Our network crews link newer transceivers with LC ports to older patch panels with ST ports, and they keep running out of cords that fit both. We need a simplex OM4 fibre patch cord, LC at one end and ST at the other.

1. One 50/125 µm fibre, reaching at least 1.3 m from port to port. Loss is 0.5 dB at most at each connection.
2. The LC end follows IEC 61754-20. Port 4.69 mm square; plug frame 4.47 square for 12.1 mm; ferrule 1.249; latch catch 8.6 behind the frame's front; ferrule tip 10.4 ahead of the catch when free, 9.9 when mated; contact force 5 to 6 N.
3. The ST end follows IEC 61754-2. Ferrule 2.499 mm, standing out 7.9; body 5.1; key 1.2 wide; two 1.5 mm pins on the adapter; contact force 8 to 12 N.
4. LC ports sit 6.25 mm apart and all may be in use. From ferrule tip to the end of the strain relief, allow 55 mm at the LC and 75 mm at the ST.
5. Plugged and unplugged by hand with the rack running, 500 times. The LC releases under one finger at 10 N or less.
6. Either plug stays in its port under a straight pull of 50 N on the cable, at any working temperature.
7. A cord hanging sideways must not bend tighter than 30 mm radius.
8. Dry indoor racks, −5 to 65 °C, sometimes humid. Halogen-free cable jacket; V-0 for rigid plastic in the ports.
9. Tips stay clean until use, and both ends can be picked out in a bundle.
10. 100,000 cords a year, at a middle price: cost matters, but returns cost more.

The maker is a small-parts connector shop, working in plastic and metal. It can't mould PEI and can't make ceramic parts.

---

**Where the pull goes**

The standards fix both mating faces, so my freedom lies behind them. Two forces matter at each end: the spring that presses glass on glass, and the 50 N on the cable. The fibre must carry none of that pull, so the cable's aramid yarn takes it at both plugs.

At the LC I could anchor the yarn to the part that holds the ferrule. The contact force is only 5 to 6 N, so any larger pull would part the tips. Instead the ferrule sits in a small sprung holder, and the yarn is crimped to a post in the rear of the plug. The pull then runs through post, rear body, housing and latch, past the ferrule.

At the ST the same scheme would need a separate holder and post inside the 5.1 mm body. I press the ferrule straight into a one-piece body and let the spring act between body and bayonet nut. That saves pieces, but a pull above the spring's force draws the ferrule back. The plug stays in; the light may not. The brief asks only for retention, so the buyer must say whether the light may drop; until then this stays open. If it may not, the ST needs a sprung holder too.

**The two springs**

Both are stainless wire. The LC spring has 0.4 mm wire on a 2.0 mm mean diameter and 14 working coils: 70,000 × 0.4⁴ / (8 × 2.0³ × 14) = 2.0 N/mm. It is 10.7 mm free and 8.0 mated, so it presses 2.7 × 2.0 = 5.4 N. The holder can retreat 1.0 mm, twice the mated travel, before it meets the rear body.

The ST spring has 0.6 mm wire, a 5.3 mm mean diameter and three working coils, which gives 2.54 N/mm. Mated, it is pressed 3.6 mm: 9.1 N.

**An LC latch that works as a strut**

Pulled, the adapter's shoulders push the latch's ears forward, so the blade between ears and root is in compression. It bears 50 + 5.4 = 55.4 N. The same blade must bend under a finger, so it can't simply be made thick.

PEI would suit, but the shop can't mould it. Flame-retardant PA6 is tough and fills the thin walls. I make the blade 0.95 mm thick and 2.3 wide, rising at 11 degrees. Its plain compression is 55.4 / (0.93 × 2.3) = 26 MPa. The two ear faces, each 1.0 × 0.8 mm, see 35 MPa even if the adapter's shoulders cover them fully. I estimate buckling at 110 N at room temperature. Buckling goes with the cube of thickness, so a 0.75 mm blade would go at about 110 × (0.75 / 0.95)³ = 54 N, under the load.

A finger on the bare tip would work, but a free tip snags on other cords. A ribbed trigger, moulded with the rear body, arches forward over it. Its 0.5 mm neck is its spring.

**Closing a 4.47 mm housing**

The holder and spring go in from behind, so the housing needs a separate rear. The wall round the joint is about 0.5 mm, too thin for a useful thread. Glue would add a cure next to a sliding holder. I use a snap: slits and a keyway free three walls, whose windows drop over three barbs. Each wall lifts 0.44 mm at 3.7 mm from its root. For the flat bottom wall that is a strain of 1.5 × 0.5 × 0.44 / 3.7² = 2.4%. The side walls each carry half of the top and must twist as they open, so their strain is to be tested. The barbs bear on 3 × 1.6 × 0.44 = 2.1 mm², so 26 MPa under the full load. A key lets the rear body in one way up only.

A nylon crimp neck would yield under the sleeve, so the neck is a brass post, turned from hexagon bar and moulded into the rear body. Its hexagon stops it turning, and a 2.6 mm waist behind the hexagon gives the nylon a shoulder to hold.

**Letting one fibre slide and fixing the other**

The LC ferrule moves back 0.5 mm on mating, and the buffered fibre must move with it. A sleeve closed on the jacket would pinch the fibre. The LC sleeve therefore crimps only on the post, and its tail clears the jacket by 0.1 mm all round. A bought adhesive-lined heat-shrink tube joins tail and jacket. At the ST the ferrule is fixed in its body, so that sleeve closes on the jacket too. Both sleeves are annealed C260 brass, cold-formed from wire.

I want to feed the fibre into finished plugs. In the LC it would have to find its way through the spring, so a PTFE tube runs from the holder to the end of the post and keeps the epoxy off the coils.

**The bayonet**

The nut has two slots, each with a leg, a lip and a detent. The lip reaches 0.9 mm behind the detent's front. From the mated position at 1.1 mm of travel, the nut must be pushed to 2.0 mm to clear it; the slots' rear ends meet the pins at 2.2. Under a hard pull on the cable, a step on the body meets the nut's shoulder at 2.4 and takes the load. It locks in a turn of about 41 degrees.

Turning nut and body from brass would mean milling slots, ribs and key on every piece. At 100,000 a year I die-cast both in zinc and plate them. The nut's waist is about 0.6 mm thick. Only the body's ferrule seat, fibre passage and clip groove are cut afterwards, in one chucking. A bought DIN 6799 clip, size 3.2, keeps the nut on.

**Soft pieces and bought parts**

The boots are moulded TPE, stretched over the crimp sleeves, with a lip that hooks in front. Pairs of slots, each a quarter turn from the last, let them bend both ways: four pairs over 27.5 mm at the LC, twelve over 42.5 mm at the ST. The dust caps are LDPE with three crush ribs. A yellow PVC ring behind each boot marks the ends; it isn't halogen-free, though the jacket must be. Cable and zirconia ferrules are bought. The ferrule seats are reamed to H7, nominally 0.024 mm under the ferrules.

**Order of assembly**

Press the ferrules into holder and ST body, and the PTFE tube into the holder. Drop holder and spring into the LC housing and snap in the rear body. Put spring and nut on the ST body, push the nut forward and fit the clip. Thread markers, boots, heat-shrink tube and sleeves on the cable. Inject epoxy, feed in the fibre and cure. Then crimp the yarn, shrink the tube, push the boots home, polish, measure the loss and cap.

**Check against the brief**

1. Reach: met, about 1.5 m against 1.3 m. Loss: to be tested.
2. LC face: met on nominal sizes, with 1.8 + 8.6 = 10.4 mm from tip to catch. The 5.4 N is only 0.4 N above the lower limit, so the spring's drawing must set a tolerance on its load.
3. ST face: met on nominal sizes, with ferrule 2.499 mm, standing out 7.9, body 5.1 and key 1.2; 9.1 N against 8 to 12.
4. Room: met. The LC boot is about 5.5 mm across once stretched, for ports 6.25 apart. Lengths are 48.6 and 64.5 mm against 55 and 75.
5. Release: estimated at 4 to 5 N once the nylon has taken up room moisture, to be tested. Dry from the mould it may need 10 to 12 N, so the parts are conditioned first. A warm, dry rack dries them out again, so the 10 N is missed there until the housing changes as under 6. I estimate 3% strain in the latch at each release and 4% compression at its root fillet, near dry nylon's yield, so the 500 matings must be tested. The ST's nut needs a push of 4.5 × 2.54 = 11.4 N to clear its lip; its 500 are untested too.
6. Pull: the LC should hold 54 to 70 N at room temperature, to be tested. Damp and at 65 °C I estimate only 33 N, so this target is missed when hot; the full 50 N there needs PEI. Before production, the nylon housing drawn below must therefore give way to one bought in PEI, at a higher price, its blade worked out afresh to hold 50 N hot, last 500 matings and still release within 10 N with the nylon trigger dry and at −5 °C. The rear body's barbs are to be tested damp and at 65 °C. The slanted blade also tends to lift the ears, so they need a friction of about tan 11° = 0.2 on the adapter's shoulders, or its roof, to stay put. The ST body's weakest section, at the clip groove, sees 50 / 6.7 = 7.5 MPa, but both plugs' crimps and the nut are to be tested. Above about 9 N of pull the ST's tips can part, which the buyer must rule on.
7. Bend radius at the boots: to be tested.
8. Jacket: the model names no material, so the cable's order must specify a halogen-free one. Flame class: the nylon is a V-0 grade, but its rating is to be confirmed at the thinnest wall, 0.33 mm, and the PEI's at the new housing's thinnest. Temperature and damp: missed for the LC's pull when hot and its release when dry, otherwise to be tested.
9. Markers: the rings pick out this kind of cord, but all are alike. To pair one cord's ends they need matching numbers, which aren't in the model yet. The caps cover both tips; their grip is to be tested.
10. Volume: the moulded, cast and bar-turned pieces suit it. Price: not costed; that must be done before release, with the PEI housing.

design.py (build123d, millimetres) builds the pieces and their assembly, and ends with product, the parts list, where each made piece names the folder of its shop programs. Its other words: bodies: what moves as one, the first standing still; joins: how the copies of a body hold; joints: a tree, each at 0 in the pose drawn; flexible: thin and springy; stops: copies that meet at the end of a range; followers: pushed along until they touch; springs: their two ends; cables: drawn only; order: each copy with the way it comes from, and how far; show: about six seconds of the product at work; set: formed after fitting; beside: lies by the product; limbs: a latch, tab or flap that bends as part of its piece; yearly: how many are made in a year; spec: the ratings, loads, sizes and flows of such a product; aside: pushed off its place meanwhile; tools: tool points with their payload; tolerances: datums, sizes and fits that matter, by piece.

FILE: design.py
"""Simplex OM4 patch cord, LC to ST. In each piece the fibre runs along x, and +x points to the cable."""
from math import asin, cos, degrees, radians, sin, sqrt, tan

from build123d import *


# Cable and markers
CABLE_D = 2.8
BUFFER_D, FIBRE_D = 0.9, 0.125
COIL_R, COIL_PITCH, COIL_TURNS, COIL_X, COIL_Y = 54.5, 2.9, 3, -0.5, 83.5
BEND_X, BEND_R = 108, 32  # the leads between plugs and coil
MARKER_D, MARKER_L, MARKER_R, MARKER_GAP = 5.2, 3.8, 0.5, 0.5
MARKER_BORE = 2.7  # a light grip on the jacket

# Ferrule tips, polished for physical contact
TIP_R, TIP_LEAD, FERRULE_BORE = 15, 0.35, 0.127
LC_ENTRY_D, ST_ENTRY_D = 1.0, 1.4  # funnels as wide as the passages behind them
FERRULE_PRESS = 0.024  # seats are reamed H7 this much under the ferrule, and so are 0.012 tight or more

# LC mating face, IEC 61754-20; lengths count from the housing's front
FRAME, FRAME_R, FRAME_L = 4.47, 0.4, 12.1
LC_FERRULE_D, LC_TIP = 1.249, 1.8
LC_FERRULE_L, MOUTH_D, MOUTH_L = 6.4, 3.1, 3.1  # 0.3 deeper than the adapter's sleeve boss reaches
CATCH_X, EARS_W, LATCH_W = 8.6, 4.3, 2.3

# LC housing; the latch and its ears are (x, height over the latch's slanted underside)
HOUSING_L, KEY_X, KEY_END, KEY_TOP = 11.5, 1.3, 3.0, 3.3
ROOT_X, ROOT_Y, LATCH_T, LATCH_ANGLE = 3.7, 2.45, 0.95, 11
LATCH = [(ROOT_X, 0), (10.8, 0), (12.1, 0.55), (13.1, 0.55), (13.1, 1.9), (12.7, 2.0), (12.4, 1.6), (7.2, 1.5), (6.5, LATCH_T)]
EAR = [(6.6, 0), (CATCH_X, 0), (CATCH_X, 0.8), (7.4, 0.75), (6.6, 0.35)]
WINDOW_X, WINDOW_L, WINDOW_W = 8.1, 1.0, 1.7
CATCH_SIDES = (90, 180, 270)  # a window in each side, and one in the underside
SLIT_Z, SLIT_W, KEYWAY_W = 1.5, 0.35, 0.8  # free the three walls as snap arms
SEAT_X, SEAT_D, SEAT_L, POCKET_AF, SOCKET, SOCKET_R = 3.4, 2.4, 0.25, 2.95, 3.45, 0.25
GATE_X, GATE_L, GATE_W, GATE_SINK = 2.5, 1.0, 1.4, 0.25  # keeps the gate's stub off the port's floor

# LC ferrule holder, lead-in tube and spring
HOLDER_X, HEX_AF, HEX_END, LC_TRAVEL = 3.1, 2.8, 5.3, 1.0
BARREL_D, BARREL_END, LC_SEAT_D, HOLDER_BORE = 2.4, 7.2, round(LC_FERRULE_D - FERRULE_PRESS, 3), 1.0
LEAD_IN_X, LEAD_IN_D, LEAD_IN_BORE, LEAD_IN_SEAT_D = 5.0, 1.4, 1.1, 1.3
LC_SPRING_D, LC_WIRE, LC_COILS, LC_FREE, LC_FITTED = 2.4, 0.4, 14, 10.7, 8.5

# LC rear body and its crimp post
BLOCK_X, BLOCK_END, BLOCK, BLOCK_R = 13.7, 19.3, 5.3, 0.5
LUG_Y, LUG_W = -1.4, 0.8
TRIGGER_T, RIB_R = 0.5, 0.35  # its thin neck is the spring
TRIGGER_BACK = [(16.9, 5.05), (15.7, 5.6), (14.4, 6.6), (13.3, 7.0), (12.4, 6.7), (11.9, 6.0)]
TRIGGER_BELLY = [(12.3, 5.85), (12.7, 6.3), (13.2, 6.3), (14.0, 5.8), (15.2, 5.0), (16.55, 4.8)]
TRIGGER_RIBS = [(15.8, 5.5), (15.1, 6.05), (14.4, 6.55)]
TRIGGER_W, NOSE, BARB_TOP, SNAP_PLAY, SPRING_BORE = 4.2, 3.4, 2.2, 0.1, 2.55
NECK_D, NECK_L, NECK_GROOVES, PASSAGE_D = 3.4, 5.3, 3, 1.7
ANCHOR_AF, ANCHOR_L, ANCHOR_WAIST_D = 3.5, 1.5, 2.6

# ST mating face, IEC 61754-2; lengths count from the body's front
ST_FERRULE_D, ST_TIP = 2.499, 7.9
BODY_D, ST_KEY_X, ST_KEY_L, ST_KEY_W, ST_KEY_TOP = 5.1, 0.6, 1.8, 1.2, 3.2
NUT_BORE, PIN_CIRCLE = 7.15, 7.7  # for the adapter's barrel and pins

# ST body and spring
COLLAR_D, COLLAR_X, COLLAR_END = 6.0, 5.5, 6.1
ST_FERRULE_L, GUIDE_D, TAIL_D, BODY_L, TAIL_GROOVES = 12.7, 4.5, 4.0, 21, 4
ST_SEAT_D, BODY_BORE, FUNNEL_D, FUNNEL_L, ST_TRAVEL = round(ST_FERRULE_D - FERRULE_PRESS, 3), 1.3, 2.4, 7, 2.4
CLIP_D, CLIP_BORE, CLIP_T, CLIP_GROOVE_W = 7.0, 3.2, 0.6, 0.65  # DIN 6799
ST_SPRING_D, ST_WIRE, ST_COILS, ST_FREE = 5.9, 0.6, 3, 9.0

# ST bayonet nut, which locks anticlockwise as seen from the cable; lengths count from its own front
NUT_X, NUT_D, NUT_L, RIM_L, NUT_R = 1.6, 9.4, 12.5, 1.6, 0.8
WAIST_D, GRIP_X, GRIP_ROOT_D, NUT_RIBS, NUT_RIB_R = 8.4, 5.6, 8.7, 20, 0.6
LEG_Y, LEG_W, DETENT_Y, DETENT_W, DETENT_X, LIP_X = -1.3, 1.8, 1.4, 1.7, 3.0, 3.9
SHOULDER_X, SHOULDER_T, SHOULDER_BORE, RECESS_D = 11.0, 0.8, 4.2, 7.6

# Crimp sleeves and heat-shrink tube
SLEEVE_WALL, SLEEVE_STEP, LC_SLEEVE_L, ST_SLEEVE_L, YARN_ROOM = 0.35, 1.0, 8, 10.5, 0.2  # before crimping
CRIMP_BITE, JACKET_CRIMP_D = 0.08, 2.6  # both pinch the yarn; only the ST's, whose fibre need not slide, closes on the jacket
GROOVE_X, GROOVE_DEPTH, GROOVE_W, GROOVE_PITCH = 0.7, 0.15, 0.5, 1.2  # the crimp presses sleeve and yarn into them
SHRINK_END = 40  # it ends between the boot's slots
SHRINK_BORE, SHRINK_WALL, SHRINK_GRIP = 2, 0.35, 0.08  # when shrunk right down

# Boots; slots are (x, width), each pair a quarter turn from the last
BOOT_END_D, BOOT_END_R, SLOT_R = 4.2, 0.3, 0.2
BOOT_EXIT_D, BOOT_GRIP, BOOT_LIP = 2.9, 0.25, 0.8  # stretched over the sleeve, with a lip that hooks before it
LC_BOOT_D, LC_BOOT_MID_D, LC_BOOT_L, LC_BOOT_WEB = 5.3, 4.9, 27.5, 1.0
LC_SLOTS = [(17.8, 0.6), (19.1, 0.6), (21.8, 0.6), (23.2, 0.6)]
ST_BOOT_X, ST_BOOT_D, ST_BOOT_L, ST_BOOT_STRAIGHT, ST_SLOT_LAP = 14.1, 7.1, 42.5, 10, 0.3
ST_SLOTS = [(12.1, 0.7), (15.0, 0.7), (17.8, 0.7), (20.8, 0.7), (23.4, 0.8), (26.2, 0.8),
            (28.7, 0.9), (31.0, 0.9), (33.0, 1.0), (35.2, 1.0), (37.2, 1.0), (39.5, 1.0)]

# Dust caps
LC_CAP_D, LC_CAP_L, LC_CAP_HEAD_D, LC_CAP_HEAD_L = 2.7, 5.8, 3.9, 0.9
ST_CAP_D, ST_CAP_L, ST_CAP_HEAD_D, ST_CAP_TOP_D, ST_CAP_HEAD_L = 4.3, 12.1, 6.6, 5.6, 2.4
LC_CAP_BORE, LC_CAP_DEPTH, ST_CAP_BORE, ST_CAP_DEPTH = 1.3, 5.1, 2.6, 10
CAP_RIBS, CAP_RIB_R, CAP_CRUSH = 3, 0.2, 0.08  # crush ribs grip the ferrule

# In use: the springs press 5.4 N (LC) and 9.1 N (ST) when mated
LC_MATED, ST_MATED, LATCH_SWING, TRIGGER_SWING, PULL_N = 0.5, 1.1, 13.3, 17.5, 50
EARS_N = PULL_N + 5.4  # in the adapter, the latch's ears bear the pull and the spring

LC_AT, ST_AT, CAP_GAP, BOOT_ROLL, NUT_ROLL = -47.9, 38, 5.3, -55, 180 / NUT_RIBS

DRAFT = tan(radians(0.6))
NOSE_X, WAIST_X = HEX_END + LC_TRAVEL, HOUSING_L + SNAP_PLAY
SOCKET_X = HEX_END + SNAP_PLAY
LC_SPRING_END = BARREL_END + LC_FITTED
NECK_END = BLOCK_END + NECK_L
JACKET_X, SLEEVE_TAIL_BORE = NECK_END + SLEEVE_STEP, CABLE_D + YARN_ROOM
LEAD_IN_L = NECK_END - LEAD_IN_X
ST_SPRING_END = NUT_X + SHOULDER_X
ST_FITTED = ST_SPRING_END - COLLAR_END
CLIP_X = ST_SPRING_END + SHOULDER_T
LC_SLEEVE_X, ST_SLEEVE_X = BLOCK_END + BOOT_LIP, ST_BOOT_X + BOOT_LIP
LC_GRIP_L, ST_GRIP_L = NECK_END - LC_SLEEVE_X, BODY_L - ST_SLEEVE_X
LOCK_TURN = round(degrees(asin(2 * DETENT_Y / PIN_CIRCLE) - asin(2 * LEG_Y / PIN_CIRCLE)))


def closed_on(d, bore, wall):
    """Outside diameter of a tube that is crimped or shrunk to a bore of d; it keeps its section."""
    return sqrt(d ** 2 + 4 * wall * (bore + wall))


def boot_mouth(neck_d, grip_l):
    """A boot's lead-in, lip and grip on the sleeve."""
    r, lip_end = (closed_on(neck_d - CRIMP_BITE, neck_d + YARN_ROOM, SLEEVE_WALL) - BOOT_GRIP) / 2, BOOT_LIP - 0.2
    return [(0, r), (lip_end - 0.2, neck_d / 2), (lip_end, neck_d / 2), (lip_end, r), (BOOT_LIP + grip_l, r)]


# Bores as (x, radius); the LC boot grips the whole sleeve, and clears the heat-shrink tube on the jacket
LC_BOOT_BORE = [*boot_mouth(NECK_D, LC_SLEEVE_L), (SHRINK_END - BLOCK_END, closed_on(CABLE_D, SHRINK_BORE, SHRINK_WALL) / 2 + 0.05),
                (LC_BOOT_L, BOOT_EXIT_D / 2)]
ST_BOOT_BORE = [*boot_mouth(TAIL_D, ST_GRIP_L), (ST_BOOT_L, BOOT_EXIT_D / 2)]
NUT_MOUTH = [(0, NUT_BORE / 2 + GRIP_X * DRAFT), (GRIP_X, NUT_BORE / 2), (SHOULDER_X, NUT_BORE / 2 - 0.2),
             (SHOULDER_X, SHOULDER_BORE / 2), (SHOULDER_X + SHOULDER_T, SHOULDER_BORE / 2)]


def across(x):
    return Plane.YZ.offset(x)


def on_latch(points):
    return [(x, ROOT_Y + (x - ROOT_X) * tan(radians(LATCH_ANGLE)) + h) for x, h in points]


def grooved(start, d, count):
    """Outline of a crimp neck's ring grooves."""
    r, root = d / 2, d / 2 - GROOVE_DEPTH
    starts = [start + GROOVE_X + GROOVE_PITCH * k for k in range(count)]
    return [p for x in starts for p in ((x, r), (x + GROOVE_DEPTH, root), (x + GROOVE_W, root), (x + GROOVE_W + GROOVE_DEPTH, r))]


def tube(d, bore, length, plane=Plane.YZ):
    with BuildPart() as piece:
        with BuildSketch(plane):
            Circle(d / 2)
            Circle(bore / 2, mode=Mode.SUBTRACT)
        extrude(amount=length)
    return piece.part


def closed_tube(*stations):
    """A tube as crimped or shrunk, from (x, inner radius, the bore and the wall that it had)."""
    outside = [(x, closed_on(2 * r, bore, wall) / 2) for x, r, bore, wall in reversed(stations)]
    with BuildPart() as piece:
        with BuildSketch():
            Polygon(*[station[:2] for station in stations], *outside, align=None)
        revolve(axis=Axis.X)
    return piece.part


def crimp_sleeve(neck_d, grooves, grip_l, tail_bore, length):
    d = neck_d - CRIMP_BITE
    on_neck = [(0, d / 2), *grooved(0, d, grooves), (grip_l, d / 2)]
    return closed_tube(*[(x, r, neck_d + YARN_ROOM, SLEEVE_WALL) for x, r in on_neck],
                       *[(x, tail_bore / 2, SLEEVE_TAIL_BORE, SLEEVE_WALL) for x in (grip_l + SLEEVE_STEP, length)])


def ferrule(d, length, entry_d):
    """Zirconia, with a domed tip and a funnel for the fibre."""
    r, core, face_r = d / 2, FERRULE_BORE / 2, (d - TIP_LEAD) / 2
    rim = (face_r ** 2 / (2 * TIP_R), face_r)
    with BuildPart() as piece:
        with BuildSketch():
            with BuildLine():
                RadiusArc((0, core), rim, TIP_R)
                Polyline(rim, (TIP_LEAD, r), (length - d / 8, r), (length, r - d / 25), (length, entry_d / 2), (length - entry_d, core), (0, core))
            make_face()
        revolve(axis=Axis.X)
    return piece.part


def make_lc_ferrule():
    return ferrule(LC_FERRULE_D, LC_FERRULE_L, LC_ENTRY_D)


def make_st_ferrule():
    return ferrule(ST_FERRULE_D, ST_FERRULE_L, ST_ENTRY_D)


def make_lc_holder():
    nose_r, corner_r = SEAT_D / 2 - (SEAT_X - HOLDER_X), HEX_AF / 2 / cos(radians(30))
    seat_end, tube_r = LC_FERRULE_L - LC_TIP, LEAD_IN_SEAT_D / 2
    with BuildPart() as holder:
        # Seating cone, head and barrel
        with BuildSketch():
            Polygon((HOLDER_X, 0), (HOLDER_X, nose_r), (HOLDER_X + corner_r, nose_r + corner_r), (HEX_END, nose_r + corner_r),
                    (HEX_END, BARREL_D / 2), (BARREL_END, BARREL_D / 2), (BARREL_END, 0), align=None)
        revolve(axis=Axis.X)
        with BuildSketch(across(HOLDER_X)):
            RegularPolygon(corner_r, 6)
        extrude(amount=BARREL_END, mode=Mode.INTERSECT)
        # Ferrule seat, and the lead-in tube's seat, which a cone joins to the passage
        with BuildSketch():
            Polygon((HOLDER_X, 0), (HOLDER_X, LC_SEAT_D / 2 + 0.05), (HOLDER_X + 0.05, LC_SEAT_D / 2), (seat_end, LC_SEAT_D / 2),
                    (seat_end, HOLDER_BORE / 2), (LEAD_IN_X - 0.1, HOLDER_BORE / 2), (LEAD_IN_X, tube_r), (BARREL_END - 0.15, tube_r),
                    (BARREL_END, tube_r + 0.15), (BARREL_END, 0), align=None)
        revolve(axis=Axis.X, mode=Mode.SUBTRACT)
    return holder.part


def make_lead_in_tube():
    return tube(LEAD_IN_D, LEAD_IN_BORE, LEAD_IN_L)


def make_lc_spring():
    return tube(LC_SPRING_D, LC_SPRING_D - 2 * LC_WIRE, LC_FITTED, Plane.XY)


def lc_socket():
    """Room in the housing for the rear body's nose and its key."""
    with BuildPart() as socket:
        with BuildSketch(across(SOCKET_X)):
            RectangleRounded(SOCKET, SOCKET, SOCKET_R)
        extrude(amount=HOUSING_L, taper=-0.5)
        with BuildSketch(across(SOCKET_X)):
            Rectangle(FRAME / 2, KEYWAY_W, align=(Align.MIN, Align.CENTER))
        extrude(amount=HOUSING_L)
    return socket.part


def make_lc_housing():
    pocket_x = SEAT_X + SEAT_L
    with BuildPart() as housing:
        with BuildSketch(Plane.YZ):
            RectangleRounded(FRAME, FRAME, FRAME_R)
        extrude(amount=HOUSING_L)
        chamfer(housing.faces().sort_by(Axis.X)[0].edges(), 0.2)
        # Key and latch arm
        with BuildSketch() as arm:
            Polygon((KEY_X, FRAME / 2), (ROOT_X, FRAME / 2), *on_latch(LATCH), (KEY_END, KEY_TOP), (KEY_X, KEY_TOP), align=None)
            fillet(arm.vertices().filter_by_position(Axis.Y, ROOT_Y - 0.1, 10), 0.2)
        extrude(amount=LATCH_W / 2, both=True)
        with BuildSketch():
            Polygon(*on_latch(EAR), align=None)
        extrude(amount=EARS_W / 2, both=True)
        # Mouth, and the holder's conical seat and hexagon pocket
        with BuildSketch():
            Polygon((0, 0), (0, MOUTH_D / 2 + 0.1), (0.1, MOUTH_D / 2), (MOUTH_L, MOUTH_D / 2), (MOUTH_L, SEAT_D / 2), (SEAT_X, SEAT_D / 2),
                    (pocket_x, SEAT_D / 2 + SEAT_L), (pocket_x, 0), align=None)
        revolve(axis=Axis.X, mode=Mode.SUBTRACT)
        with BuildSketch(across(pocket_x)):
            RegularPolygon(POCKET_AF / 2, 6, major_radius=False)
        extrude(amount=HOUSING_L, mode=Mode.SUBTRACT)
        # Socket, snap arms and windows for the rear body
        add(lc_socket(), mode=Mode.SUBTRACT)
        with BuildSketch(across(SOCKET_X)):
            with Locations((-FRAME / 2, 0)), GridLocations(0, 2 * SLIT_Z + SLIT_W, 1, 2):
                Rectangle(FRAME - 2 * SLIT_Z, SLIT_W)
        extrude(amount=HOUSING_L, mode=Mode.SUBTRACT)
        with BuildSketch(across(WINDOW_X)):
            with Locations(*[Rot(0, 0, side) for side in CATCH_SIDES]):
                Rectangle(FRAME / 2, WINDOW_W, align=(Align.MIN, Align.CENTER))
        extrude(amount=WINDOW_L, mode=Mode.SUBTRACT)
        # Gate recess
        with Locations((GATE_X + GATE_L / 2, -FRAME / 2)):
            Box(GATE_L, 2 * GATE_SINK, GATE_W, mode=Mode.SUBTRACT)
    return housing.part


def make_lc_crimp_post():
    """A hexagon anchor that the rear body is moulded round, and the grooved neck."""
    corner_r, anchor_end = ANCHOR_AF / 2 / cos(radians(30)), LC_SPRING_END + ANCHOR_L
    with BuildPart() as post:
        with BuildSketch(across(LC_SPRING_END)):
            RegularPolygon(corner_r, 6)
        extrude(amount=ANCHOR_L)
        with BuildSketch():
            Polygon((anchor_end, 0), (anchor_end, ANCHOR_WAIST_D / 2), (BLOCK_END, ANCHOR_WAIST_D / 2), (BLOCK_END, NECK_D / 2),
                    *grooved(LC_SLEEVE_X, NECK_D, NECK_GROOVES), (NECK_END - 0.3, NECK_D / 2), (NECK_END, NECK_D / 2 - 0.3), (NECK_END, 0), align=None)
        revolve(axis=Axis.X)
        with BuildSketch(across(LC_SPRING_END)):
            Circle(PASSAGE_D / 2)
        extrude(amount=NECK_END, mode=Mode.SUBTRACT)
    return post.part


def make_lc_rear_body():
    """Its origin is on the crimp post's front face, toward which the nylon shrinks."""
    top, barb_end, root_x = BLOCK / 2, WINDOW_X + WINDOW_L, BLOCK_END - TRIGGER_T / sin(radians(45))
    with BuildPart() as body:
        with BuildSketch(across(BLOCK_X)):
            RectangleRounded(BLOCK, BLOCK, BLOCK_R)
        extrude(amount=BLOCK_END - BLOCK_X)
        chamfer(body.faces().sort_by(Axis.X)[0].edges(), 0.25)
        with BuildSketch(across(WAIST_X)):
            RectangleRounded(FRAME, FRAME, FRAME_R)
        extrude(amount=BLOCK_X - WAIST_X)
        chamfer(body.faces().sort_by(Axis.X)[0].edges(), 0.1)
        # Side lugs
        with BuildSketch():
            with Locations((BLOCK_X, LUG_Y)):
                RectangleRounded(2 * (BLOCK_X - FRAME_L - SNAP_PLAY), LUG_W, 0.2)
        extrude(amount=top - 0.1, both=True)
        # Nose, tapered like its socket, with a key and three barbs
        with BuildSketch(across(NOSE_X)):
            RectangleRounded(NOSE, NOSE, SOCKET_R)
        extrude(amount=WAIST_X - NOSE_X, taper=-0.5)
        with BuildSketch(across(NOSE_X)):
            Rectangle(FRAME / 2 - 0.1, KEYWAY_W - 0.1, align=(Align.MIN, Align.CENTER))
        extrude(amount=WAIST_X - NOSE_X)
        for side in CATCH_SIDES:
            with BuildSketch(Plane.XY.rotated((side, 0, 0))):
                Polygon((WINDOW_X + SNAP_PLAY, NOSE / 2), (barb_end, NOSE / 2), (barb_end, BARB_TOP), (barb_end - 0.3, BARB_TOP), align=None)
            extrude(amount=(WINDOW_W - 0.1) / 2, both=True)
        # Ribbed trigger
        with BuildSketch() as trigger:
            with BuildLine():
                Polyline(TRIGGER_BELLY[-1], (root_x, top), (root_x - 1, top), (BLOCK_END, 0), (BLOCK_END, top), TRIGGER_BACK[0])
                Spline(*TRIGGER_BACK)
                SagittaArc(TRIGGER_BELLY[0], TRIGGER_BACK[-1], 0.1)
                Spline(*TRIGGER_BELLY)
            make_face()
            fillet(trigger.vertices().sort_by_distance((root_x, top))[0], 0.15)
            with Locations(*TRIGGER_RIBS):
                Circle(RIB_R)
        extrude(amount=TRIGGER_W / 2, both=True)
        # Spring pocket, and room for the crimp post
        with BuildSketch():
            Polygon((NOSE_X, 0), (NOSE_X, SPRING_BORE / 2 + (LC_SPRING_END - NOSE_X) * DRAFT), (LC_SPRING_END, SPRING_BORE / 2),
                    (BLOCK_END, PASSAGE_D / 2), (BLOCK_END, 0), align=None)
        revolve(axis=Axis.X, mode=Mode.SUBTRACT)
        add(make_lc_crimp_post(), mode=Mode.SUBTRACT)
    return Part([Pos(-LC_SPRING_END) * body.solid()])


def make_lc_crimp_sleeve():
    return crimp_sleeve(NECK_D, NECK_GROOVES, LC_GRIP_L, SLEEVE_TAIL_BORE, LC_SLEEVE_L)


def make_heat_shrink_tube():
    tail_r, tail_l = (SLEEVE_TAIL_BORE - SHRINK_GRIP) / 2 + SLEEVE_WALL, LC_SLEEVE_X + LC_SLEEVE_L - JACKET_X
    inside = [(0, tail_r), (tail_l, tail_r), (tail_l + SLEEVE_STEP, CABLE_D / 2), (SHRINK_END - JACKET_X, CABLE_D / 2)]
    return closed_tube(*[(x, r, SHRINK_BORE, SHRINK_WALL) for x, r in inside])

def make_lc_boot():
    with BuildPart() as boot:
        with BuildSketch() as section:
            with BuildLine():
                outside = Spline((0, LC_BOOT_D / 2), (LC_BOOT_L / 2, LC_BOOT_MID_D / 2), (LC_BOOT_L, BOOT_END_D / 2))
                Polyline(outside @ 0, *LC_BOOT_BORE, outside @ 1)
            make_face()
            fillet(section.vertices().group_by(Axis.X)[-1].sort_by(Axis.Y)[-1], BOOT_END_R)
        revolve(axis=Axis.X)
        # Round-ended slots on both sides of a web
        for k, (x, width) in enumerate(LC_SLOTS):
            with BuildSketch(Plane.XY.rotated((90 * (k + 1), 0, 0))):
                with Locations((x, 0)), GridLocations(0, LC_BOOT_D + LC_BOOT_WEB, 1, 2):
                    RectangleRounded(width, LC_BOOT_D, SLOT_R)
            extrude(amount=LC_BOOT_D, both=True, mode=Mode.SUBTRACT)
    return boot.part


def make_st_body():
    seat_end, stop_x = ST_FERRULE_L - ST_TIP, ST_SPRING_END - ST_TRAVEL
    with BuildPart() as body:
        with BuildSketch():
            Polygon((0, 0), (0, BODY_D / 2 - 0.2), (0.2, BODY_D / 2), (COLLAR_X, BODY_D / 2), (COLLAR_X, COLLAR_D / 2), (COLLAR_END, COLLAR_D / 2),
                    (COLLAR_END, GUIDE_D / 2), (stop_x, GUIDE_D / 2), (stop_x, TAIL_D / 2), *grooved(ST_SLEEVE_X, TAIL_D, TAIL_GROOVES),
                    (BODY_L - 0.4, TAIL_D / 2), (BODY_L, TAIL_D / 2 - 0.3), (BODY_L, 0), align=None)
        revolve(axis=Axis.X)
        # Key for the adapter's slot
        with BuildSketch(Plane.XZ):
            with Locations((ST_KEY_X + ST_KEY_L / 2, 0)):
                SlotOverall(ST_KEY_L, ST_KEY_W)
        extrude(amount=-ST_KEY_TOP)
        fillet(body.faces().sort_by(Axis.Y)[-1].edges(), 0.2)
        # Ferrule seat, fibre passage and clip groove
        with BuildSketch():
            Polygon((0, 0), (0, ST_SEAT_D / 2 + 0.15), (0.15, ST_SEAT_D / 2), (seat_end, ST_SEAT_D / 2), (seat_end, BODY_BORE / 2),
                    (BODY_L - FUNNEL_L, BODY_BORE / 2), (BODY_L, FUNNEL_D / 2), (BODY_L, 0), align=None)
            with Locations((CLIP_X + CLIP_T, CLIP_BORE / 2)):
                Rectangle(CLIP_GROOVE_W, TAIL_D, align=(Align.MAX, Align.MIN))
        revolve(axis=Axis.X, mode=Mode.SUBTRACT)
    return body.part


def pin_ways():
    """Room for the adapter's two pins under the nut's rim."""
    with BuildPart() as ways:
        with BuildSketch(Plane.YZ):
            with PolarLocations(0, 2):
                with Locations((LEG_Y, WAIST_D / 2)):
                    Rectangle(LEG_W, WAIST_D)
            Circle(WAIST_D / 2, mode=Mode.INTERSECT)
        extrude(amount=RIM_L)
    return ways.part


def make_st_nut():
    grip_l, recess_x = NUT_L - GRIP_X, SHOULDER_X + SHOULDER_T
    taper = grip_l * DRAFT
    standing = (Align.CENTER, Align.CENTER, Align.MIN)
    with BuildPart() as nut:
        # Ribbed grip, rounded off at the back
        with Locations(across(GRIP_X)):
            Cone(GRIP_ROOT_D / 2, GRIP_ROOT_D / 2 - taper, grip_l, align=standing)
            with PolarLocations(NUT_D / 2 - NUT_RIB_R, NUT_RIBS):
                Cone(NUT_RIB_R, NUT_RIB_R - taper, grip_l, align=standing)
        with BuildSketch() as envelope:
            Rectangle(NUT_L, NUT_D / 2 + 0.1, align=Align.MIN)
            fillet(envelope.vertices().group_by(Axis.X)[-1].sort_by(Axis.Y)[-1], NUT_R)
        revolve(axis=Axis.X, mode=Mode.INTERSECT)
        # Rim and waist
        with BuildSketch() as front:
            Polygon((0, 0), (0, NUT_D / 2), (RIM_L, NUT_D / 2), (RIM_L, WAIST_D / 2), (GRIP_X, WAIST_D / 2), (GRIP_X, 0), align=None)
            fillet(front.vertices().group_by(Axis.Y)[-1], 0.4)
        revolve(axis=Axis.X)
        # Bore, spring shoulder and the clip's recess
        with BuildSketch():
            Polygon((0, 0), *NUT_MOUTH, (recess_x, RECESS_D / 2), (NUT_L, RECESS_D / 2 + 0.05), (NUT_L, 0), align=None)
        revolve(axis=Axis.X, mode=Mode.SUBTRACT)
        # Two bayonet slots: leg, passage behind the lip, detent
        for side in (Plane.XY, Plane.XY.rotated((180, 0, 0))):
            with BuildSketch(side):
                with BuildLine():
                    low, high = DETENT_Y - DETENT_W / 2, DETENT_Y + DETENT_W / 2
                    centre_x = DETENT_X + DETENT_W / 2
                    Polyline((centre_x, high), (GRIP_X, high), (GRIP_X, LEG_Y - LEG_W / 2), (RIM_L, LEG_Y - LEG_W / 2), (RIM_L, LEG_Y + LEG_W / 2),
                             (LIP_X - 0.4, LEG_Y + LEG_W / 2), (LIP_X, LEG_Y + LEG_W / 2 + 0.4), (LIP_X, low), (centre_x, low))
                    ThreePointArc((centre_x, low), (DETENT_X, DETENT_Y), (centre_x, high))
                make_face()
            extrude(amount=NUT_D, mode=Mode.SUBTRACT)
        add(pin_ways(), mode=Mode.SUBTRACT)
    return nut.part


def make_st_spring():
    return tube(ST_SPRING_D, ST_SPRING_D - 2 * ST_WIRE, ST_FITTED, Plane.XY)


def make_clip():
    with BuildPart() as clip:
        with BuildSketch():
            Circle(CLIP_D / 2)
            Circle(CLIP_BORE / 2, mode=Mode.SUBTRACT)
            Rectangle(CLIP_D, 0.85 * CLIP_BORE, align=(Align.MIN, Align.CENTER), mode=Mode.SUBTRACT)
        extrude(amount=CLIP_T)
    return clip.part


def make_st_crimp_sleeve():
    return crimp_sleeve(TAIL_D, TAIL_GROOVES, ST_GRIP_L, JACKET_CRIMP_D, ST_SLEEVE_L)


def st_boot_wall():
    with BuildPart() as wall:
        with BuildSketch() as section:
            Polygon(*ST_BOOT_BORE, (ST_BOOT_L, BOOT_END_D / 2), (ST_BOOT_STRAIGHT, ST_BOOT_D / 2), (0, ST_BOOT_D / 2), align=None)
            fillet(section.vertices().group_by(Axis.Y)[-1].sort_by(Axis.X)[-1], 60)
            fillet(section.vertices().group_by(Axis.X)[-1].sort_by(Axis.Y)[-1], BOOT_END_R)
        revolve(axis=Axis.X)
    return wall.part


def st_boot_slots():
    """Each slot takes a little over a quarter of the wall, and has round ends."""
    with BuildPart() as slots:
        for k, (x, width) in enumerate(ST_SLOTS):
            with BuildSketch(across(x)):
                with PolarLocations(0, 2, start_angle=90 * k):
                    with Locations((-ST_SLOT_LAP, -ST_SLOT_LAP)):
                        Rectangle(ST_BOOT_D, ST_BOOT_D, align=Align.MIN)
                Circle(BOOT_EXIT_D / 3, mode=Mode.SUBTRACT)
            extrude(amount=width / 2, both=True)
        fillet(slots.edges().filter_by(GeomType.LINE).filter_by(Axis.X, reverse=True), SLOT_R)
    return slots.part


def make_st_boot():
    return st_boot_wall() - st_boot_slots()


def dust_cap(d, length, head_d, top_d, head_l, bore, depth, ferrule_d):
    """Its mouth is at x = 0 and its head toward -x."""
    with BuildPart() as cap:
        with BuildSketch() as wall:
            Polygon((0, bore / 2 + 0.1), (-0.2, bore / 2), (-depth, bore / 2), (-depth, 0), (-length, 0), (-length, top_d / 2),
                    (head_l - length, head_d / 2), (head_l - length, d / 2), (0, d / 2 - (length - head_l) * DRAFT), align=None)
            ends = wall.vertices().group_by(Axis.X)
            fillet(ends[0].sort_by(Axis.Y)[-1], head_l / 3)
            fillet(ends[-1].sort_by(Axis.Y)[-1], 0.35)
        revolve(axis=Axis.X)
        with BuildSketch(across(-depth)):
            with PolarLocations((ferrule_d - CAP_CRUSH) / 2 + CAP_RIB_R, CAP_RIBS):
                Circle(CAP_RIB_R)
        extrude(amount=depth - 0.6)
    return cap.part


def make_lc_dust_cap():
    return dust_cap(LC_CAP_D, LC_CAP_L, LC_CAP_HEAD_D, LC_CAP_HEAD_D, LC_CAP_HEAD_L, LC_CAP_BORE, LC_CAP_DEPTH, LC_FERRULE_D)


def make_st_dust_cap():
    return dust_cap(ST_CAP_D, ST_CAP_L, ST_CAP_HEAD_D, ST_CAP_TOP_D, ST_CAP_HEAD_L, ST_CAP_BORE, ST_CAP_DEPTH, ST_FERRULE_D)


def make_marker():
    with BuildPart() as marker:
        add(tube(MARKER_D, MARKER_BORE, MARKER_L))
        fillet(marker.edges().filter_by(GeomType.CIRCLE).group_by(SortBy.RADIUS)[-1], MARKER_R)
    return marker.part


LC = Pos(LC_AT, 0, BLOCK / 2) * Rot(0, 180, 0)
ST = Pos(ST_AT, 0, NUT_D / 2)
Z_TO_X = Rot(0, 90, 0)
LEFT, RIGHT, UP, DOWN = [-1, 0, 0], [1, 0, 0], [0, 0, 1], [0, 0, -1]
LC_MARKER_X, ST_MARKER_X = BLOCK_END + LC_BOOT_L + MARKER_GAP, ST_BOOT_X + ST_BOOT_L + MARKER_GAP


def lc(x, y=0):
    return [LC_AT - x, y, BLOCK / 2]


def st(x):
    return [ST_AT + x, 0, NUT_D / 2]


def cable_run():
    """From the LC sleeve round a bend, inward through the coil, over it and round to the ST tail."""
    def clockwise(x, y, r, angle, z):
        a = radians(angle)
        return ["cord", (x + r * cos(a), y + r * sin(a), z), (sin(a), -cos(a), 0)]

    turns = range(120, 179 - 360 * COIL_TURNS, -30)
    return [*[["cord", lc(x), LEFT] for x in (JACKET_X, LC_MARKER_X + MARKER_L / 2)],
            *[clockwise(-BEND_X, BEND_R, BEND_R, a, BLOCK / 2) for a in range(270, 134, -45)],
            *[clockwise(COIL_X, COIL_Y, COIL_R - COIL_PITCH * (120 - a) / 360, a, CABLE_D / 2) for a in turns],
            *[clockwise(COIL_X, COIL_Y, COIL_R - COIL_PITCH * COIL_TURNS, a, NUT_D / 2) for a in (120, 90, 60)],
            *[clockwise(BEND_X, BEND_R, BEND_R, a, NUT_D / 2) for a in range(45, -91, -45)],
            *[["cord", st(x), LEFT] for x in (ST_MARKER_X + MARKER_L / 2, BODY_L)]]


if __name__ == "__main__":
    marker = make_marker()
    assembly = Compound(children=[
        LC * make_lc_housing(),  # LC housing-1
        LC * Pos(LC_SPRING_END) * make_lc_rear_body(),  # LC rear body-1
        LC * make_lc_crimp_post(),  # LC crimp post-1
        LC * make_lc_holder(),  # LC ferrule holder-1
        LC * Pos(-LC_TIP) * make_lc_ferrule(),  # LC ferrule-1
        LC * Pos(LEAD_IN_X) * make_lead_in_tube(),  # Lead-in tube-1
        LC * Pos(BARREL_END) * Z_TO_X * make_lc_spring(),  # LC spring-1
        LC * Pos(LC_SLEEVE_X) * make_lc_crimp_sleeve(),  # LC crimp sleeve-1
        LC * Pos(JACKET_X) * make_heat_shrink_tube(),  # Heat-shrink tube-1
        LC * Pos(BLOCK_END) * make_lc_boot(),  # LC boot-1
        LC * Pos(LC_MARKER_X) * marker,  # Marker-1
        Pos(LC_AT + LC_TIP + CAP_GAP, 0, LC_CAP_HEAD_D / 2) * Rot(0, 180, 0) * make_lc_dust_cap(),  # LC dust cap-1
        ST * make_st_body(),  # ST body-1
        ST * Pos(-ST_TIP) * make_st_ferrule(),  # ST ferrule-1
        ST * Pos(COLLAR_END) * Z_TO_X * make_st_spring(),  # ST spring-1
        ST * Pos(NUT_X) * Rot(NUT_ROLL, 0, 0) * make_st_nut(),  # ST bayonet nut-1
        ST * Pos(CLIP_X) * Z_TO_X * make_clip(),  # Retaining clip-1
        ST * Pos(ST_SLEEVE_X) * make_st_crimp_sleeve(),  # ST crimp sleeve-1
        ST * Pos(ST_BOOT_X) * Rot(BOOT_ROLL, 0, 0) * make_st_boot(),  # ST boot-1
        ST * Pos(ST_MARKER_X) * marker,  # Marker-2
        Pos(ST_AT - ST_TIP - CAP_GAP, 0, ST_CAP_HEAD_D / 2) * make_st_dust_cap(),  # ST dust cap-1
    ])

product = {
    "name": "Simplex OM4 fibre patch cord, LC to ST",
    "yearly": 100000,
    "pieces": {
        "LC housing": {"folder": "lc_housing", "material": "PA6 V0", "finish": "#b3ae9f plastic"},
        "LC rear body": {"folder": "lc_rear_body", "material": "PA6 V0", "finish": "#b3ae9f plastic"},
        "LC crimp post": {"folder": "lc_crimp_post", "material": "brass C360", "finish": "brass"},
        "LC ferrule holder": {"folder": "lc_holder", "material": "brass C360", "finish": "nickel"},
        "LC ferrule": {"bought": "zirconia ferrule 1.249 x 6.4, multimode, PC", "material": "ceramic", "finish": "white ceramic", "grams": 0.05},
        "Lead-in tube": {"folder": "lead_in_tube", "material": "PTFE", "finish": "white plastic"},  # cut by a knife
        "LC spring": {"folder": "lc_spring", "material": "stainless steel 304", "finish": "stainless steel"},
        "LC crimp sleeve": {"folder": "lc_crimp_sleeve", "material": "brass C260", "finish": "brass", "set": True},
        # Cross-linked polyolefin, drawn as shrunk
        "Heat-shrink tube": {"bought": "thin-wall heat-shrink tube 4 / 2, adhesive-lined polyolefin, wall 0.35 when fully shrunk",
                             "material": "LDPE", "finish": "white plastic", "flexible": True},
        "LC boot": {"folder": "lc_boot", "material": "TPE", "finish": "#eeeef2 plastic"},
        "LC dust cap": {"folder": "lc_dust_cap", "material": "LDPE", "finish": "#f2f2f2 plastic"},
        "ST body": {"folder": "st_body", "material": "zinc", "finish": "nickel"},
        "ST ferrule": {"bought": "zirconia ferrule 2.499 x 12.7, multimode, PC", "material": "ceramic", "finish": "white ceramic", "grams": 0.37},
        "ST spring": {"folder": "st_spring", "material": "stainless steel 304", "finish": "stainless steel"},
        "ST bayonet nut": {"folder": "st_nut", "material": "zinc", "finish": "nickel"},
        "Retaining clip": {"bought": "DIN6799 3.2"},
        "ST crimp sleeve": {"folder": "st_crimp_sleeve", "material": "brass C260", "finish": "brass", "set": True},
        "ST boot": {"folder": "st_boot", "material": "TPE", "finish": "black plastic"},
        "ST dust cap": {"folder": "st_dust_cap", "material": "LDPE", "finish": "#ececec plastic"},
        "Marker": {"folder": "marker", "material": "PVC", "finish": "#f5c032 plastic"},  # plasticised and cut by a knife
    },
    "bodies": {"cord": ["LC housing-1"], "ferrule": ["LC ferrule holder-1", "LC ferrule-1", "Lead-in tube-1"], "nut": ["ST bayonet nut-1"]},
    # The cable has no joins of its own: the sleeves crimp its yarn, and the markers grip it by friction
    "joins": [
        ["LC ferrule-1", "LC ferrule holder-1", "press"],
        ["Lead-in tube-1", "LC ferrule holder-1", "press"],  # its bore closes to the holder's, and the cured epoxy locks it to the buffer
        ["LC housing-1", "LC rear body-1", "snap"],
        ["LC rear body-1", "LC crimp post-1", "overmould"],
        ["LC crimp sleeve-1", "LC crimp post-1", "crimp"],
        ["Heat-shrink tube-1", "LC crimp sleeve-1", "press"],  # shrunk on by heat, and stuck by its lining to sleeve and jacket
        ["LC boot-1", "LC crimp sleeve-1", "snap"],  # each boot is stretched on, and its lip drops in before the sleeve
        ["ST ferrule-1", "ST body-1", "press"],
        ["Retaining clip-1", "ST body-1", "snap"],
        ["ST crimp sleeve-1", "ST body-1", "crimp"],
        ["ST boot-1", "ST crimp sleeve-1", "snap"],
    ],
    "joints": [
        {"name": "ferrule", "type": "slide", "on": "cord", "moves": "ferrule", "at": lc(HEX_END), "axis": LEFT, "range": [0, LC_TRAVEL]},
        {"name": "bayonet", "type": "turn-slide", "on": "cord", "moves": "nut", "at": st(ST_SPRING_END), "axis": LEFT, "range": [0, ST_TRAVEL]},
    ],
    # Both arms bend along their length, not about one point
    "limbs": [
        {"name": "latch", "of": "LC housing-1", "box": [[ROOT_X + 0.3, FRAME / 2 + 0.2, -3], [14, 7, 3]],
         "at": lc(ROOT_X + 0.3, ROOT_Y + LATCH_T / 2), "axis": UP, "range": [0, LATCH_SWING]},
        {"name": "trigger", "of": "LC rear body-1", "box": [[11 - LC_SPRING_END, BLOCK / 2 + 0.3, -3], [BLOCK_END - LC_SPRING_END, 8, 3]],
         "at": lc(BLOCK_END - 0.8, BLOCK / 2 + 0.3), "axis": DOWN, "range": [0, TRIGGER_SWING]},
    ],
    "followers": [{"joint": "latch", "between": ["latch", "trigger"], "toward": -1}],
    "stops": [
        {"joint": "ferrule", "at": 0, "between": ["LC ferrule holder-1", "LC housing-1"]},
        {"joint": "ferrule", "at": LC_TRAVEL, "between": ["LC ferrule holder-1", "LC rear body-1"]},
        {"joint": "latch", "at": LATCH_SWING, "between": ["latch", "LC housing-1"]},
        {"joint": "bayonet.slide", "at": 0, "between": ["ST bayonet nut-1", "Retaining clip-1"]},
        {"joint": "bayonet.slide", "at": ST_TRAVEL, "between": ["ST bayonet nut-1", "ST body-1"]},
    ],
    "springs": [
        {"copy": "LC spring-1", "from": ["ferrule", lc(BARREL_END)], "to": ["cord", lc(LC_SPRING_END)]},
        {"copy": "ST spring-1", "from": ["cord", st(COLLAR_END)], "to": ["nut", st(ST_SPRING_END)]},
    ],
    "cables": [
        {"d": CABLE_D, "finish": "#cf3399 plastic", "through": cable_run()},
        # The buffered fibre runs on from the jacket; epoxy bonds its bare end in each ferrule and pots the buffer behind
        {"d": BUFFER_D, "finish": "white plastic", "through": [["cord", lc(JACKET_X), RIGHT], ["ferrule", lc(LC_FERRULE_L - LC_TIP), RIGHT]]},
        {"d": FIBRE_D, "finish": "clear", "through": [["ferrule", lc(x), RIGHT] for x in (LC_FERRULE_L - LC_TIP, -LC_TIP)]},
        {"d": BUFFER_D, "finish": "white plastic", "through": [["cord", st(x), LEFT] for x in (BODY_L, ST_FERRULE_L - ST_TIP)]},
        {"d": FIBRE_D, "finish": "clear", "through": [["cord", st(x), LEFT] for x in (ST_FERRULE_L - ST_TIP, -ST_TIP)]},
    ],
    # Each plug is put together first, while markers, boots, heat-shrink tube and sleeves wait on the cable. Epoxy and fibre
    # then go in from behind and cure before the crimps, and the tips are polished last; these steps leave the cable out
    "order": [
        {"put": ["LC housing-1"]},
        {"group": "LC ferrule unit", "steps": [
            {"put": ["LC ferrule holder-1"]},
            {"put": ["LC ferrule-1"], "from": RIGHT, "travel": 5},
            {"put": ["Lead-in tube-1"], "from": LEFT, "travel": 5}]},
        {"put": ["@LC ferrule unit"], "from": LEFT, "travel": 20},
        {"put": ["LC spring-1"], "from": LEFT, "travel": 20},
        {"group": "LC rear unit", "steps": [{"put": ["LC crimp post-1"]}, {"put": ["LC rear body-1"], "from": RIGHT, "travel": 10}]},
        {"put": ["@LC rear unit"], "from": LEFT, "travel": 20},
        {"put": ["LC crimp sleeve-1"], "from": LEFT, "travel": 10},
        {"put": ["Heat-shrink tube-1"], "from": LEFT, "travel": 10},
        {"put": ["LC boot-1"], "from": LEFT, "travel": 25},
        {"group": "ST plug", "steps": [
            {"put": ["ST body-1"]},
            {"put": ["ST ferrule-1"], "from": LEFT, "travel": 10},
            {"put": ["ST spring-1"], "from": RIGHT, "travel": 20},
            {"put": ["ST bayonet nut-1"], "from": RIGHT, "travel": 25},
            {"put": ["Retaining clip-1"], "from": UP, "travel": 10, "aside": {"ST bayonet nut-1": [-1, 0, 0]}},
            {"put": ["ST crimp sleeve-1"], "from": RIGHT, "travel": 10},
            {"put": ["ST boot-1"], "from": RIGHT, "travel": 15}]},
        {"put": ["@ST plug"], "from": UP, "travel": 20},
        {"put": ["Marker-1"], "from": LEFT, "travel": 10},
        {"put": ["Marker-2"], "from": RIGHT, "travel": 10},
        {"put": ["LC dust cap-1", "ST dust cap-1"], "from": UP, "travel": 10},
    ],
    "show": [
        {"move": {"ferrule": LC_MATED, "bayonet.slide": ST_TRAVEL}, "seconds": 0.8},
        {"move": {"bayonet.turn": -LOCK_TURN}, "seconds": 0.8},
        {"move": {"bayonet.slide": ST_MATED}, "seconds": 0.6},
        {"move": {"trigger": TRIGGER_SWING, "bayonet.slide": ST_TRAVEL}, "seconds": 1.2},
        {"move": {"ferrule": 0, "bayonet.turn": 0}, "seconds": 1},
        {"move": {"trigger": 0, "bayonet.slide": 0}, "seconds": 1.2},
    ],
    "beside": ["LC dust cap-1", "ST dust cap-1"],
    "spec": {
        "mates": [["LC housing-1", "LC plug"], ["ST body-1", "ST plug"]],
        "swap": {"pull": LEFT, "grip": "LC rear body-1", "release": "trigger", "tools": False},  # the LC end; the ST is pushed, turned and pulled
        "work": [{"drive": "trigger", "by": "finger", "out": "latch", "travel": LATCH_SWING - 0.5}],
        "loads": [{"on": "LC crimp sleeve-1", "newtons": PULL_N, "way": LEFT}, {"on": "ST crimp sleeve-1", "newtons": PULL_N, "way": RIGHT},
                  {"on": "LC housing-1", "newtons": EARS_N, "way": RIGHT, "at": lc(*on_latch(EAR)[1])}],
        "ip": 20,
        "celsius": [-5, 65],
    },

    "tolerances": {
        "ST body": {"general": "ISO 2768-mK", "datums": [[CLIP_X + CLIP_T, 0, 1.8], [1, ST_SEAT_D / 2, 0]],
                    "features": [{"at": [2, ST_SEAT_D / 2, 0], "size": "H7", "ra": 0.8},
                                 {"at": [CLIP_X + CLIP_T / 2, CLIP_BORE / 2, 0], "size": "h11"},
                                 {"at": [CLIP_X + CLIP_T - CLIP_GROOVE_W, 0, 1.8], "place": 0.02}]},
        "LC ferrule holder": {"general": "ISO 2768-fK", "datums": [[HEX_END, HEX_AF / 2, 0], [HOLDER_X + 0.5, LC_SEAT_D / 2, 0]],
                              "features": [{"at": [HOLDER_X + 1, LC_SEAT_D / 2, 0], "size": "H7", "ra": 0.8}]},
        # The mould's spigot shuts in the post's bore, and nylon flashes at a gap of 0.02
        "LC crimp post": {"general": "ISO 2768-fK", "datums": [[LC_SPRING_END, 1.2, 0], [BLOCK_END + 1, NECK_D / 2, 0]],
                          "features": [{"at": [LC_SPRING_END + 1, PASSAGE_D / 2, 0], "size": "H10"}]},
    },
}
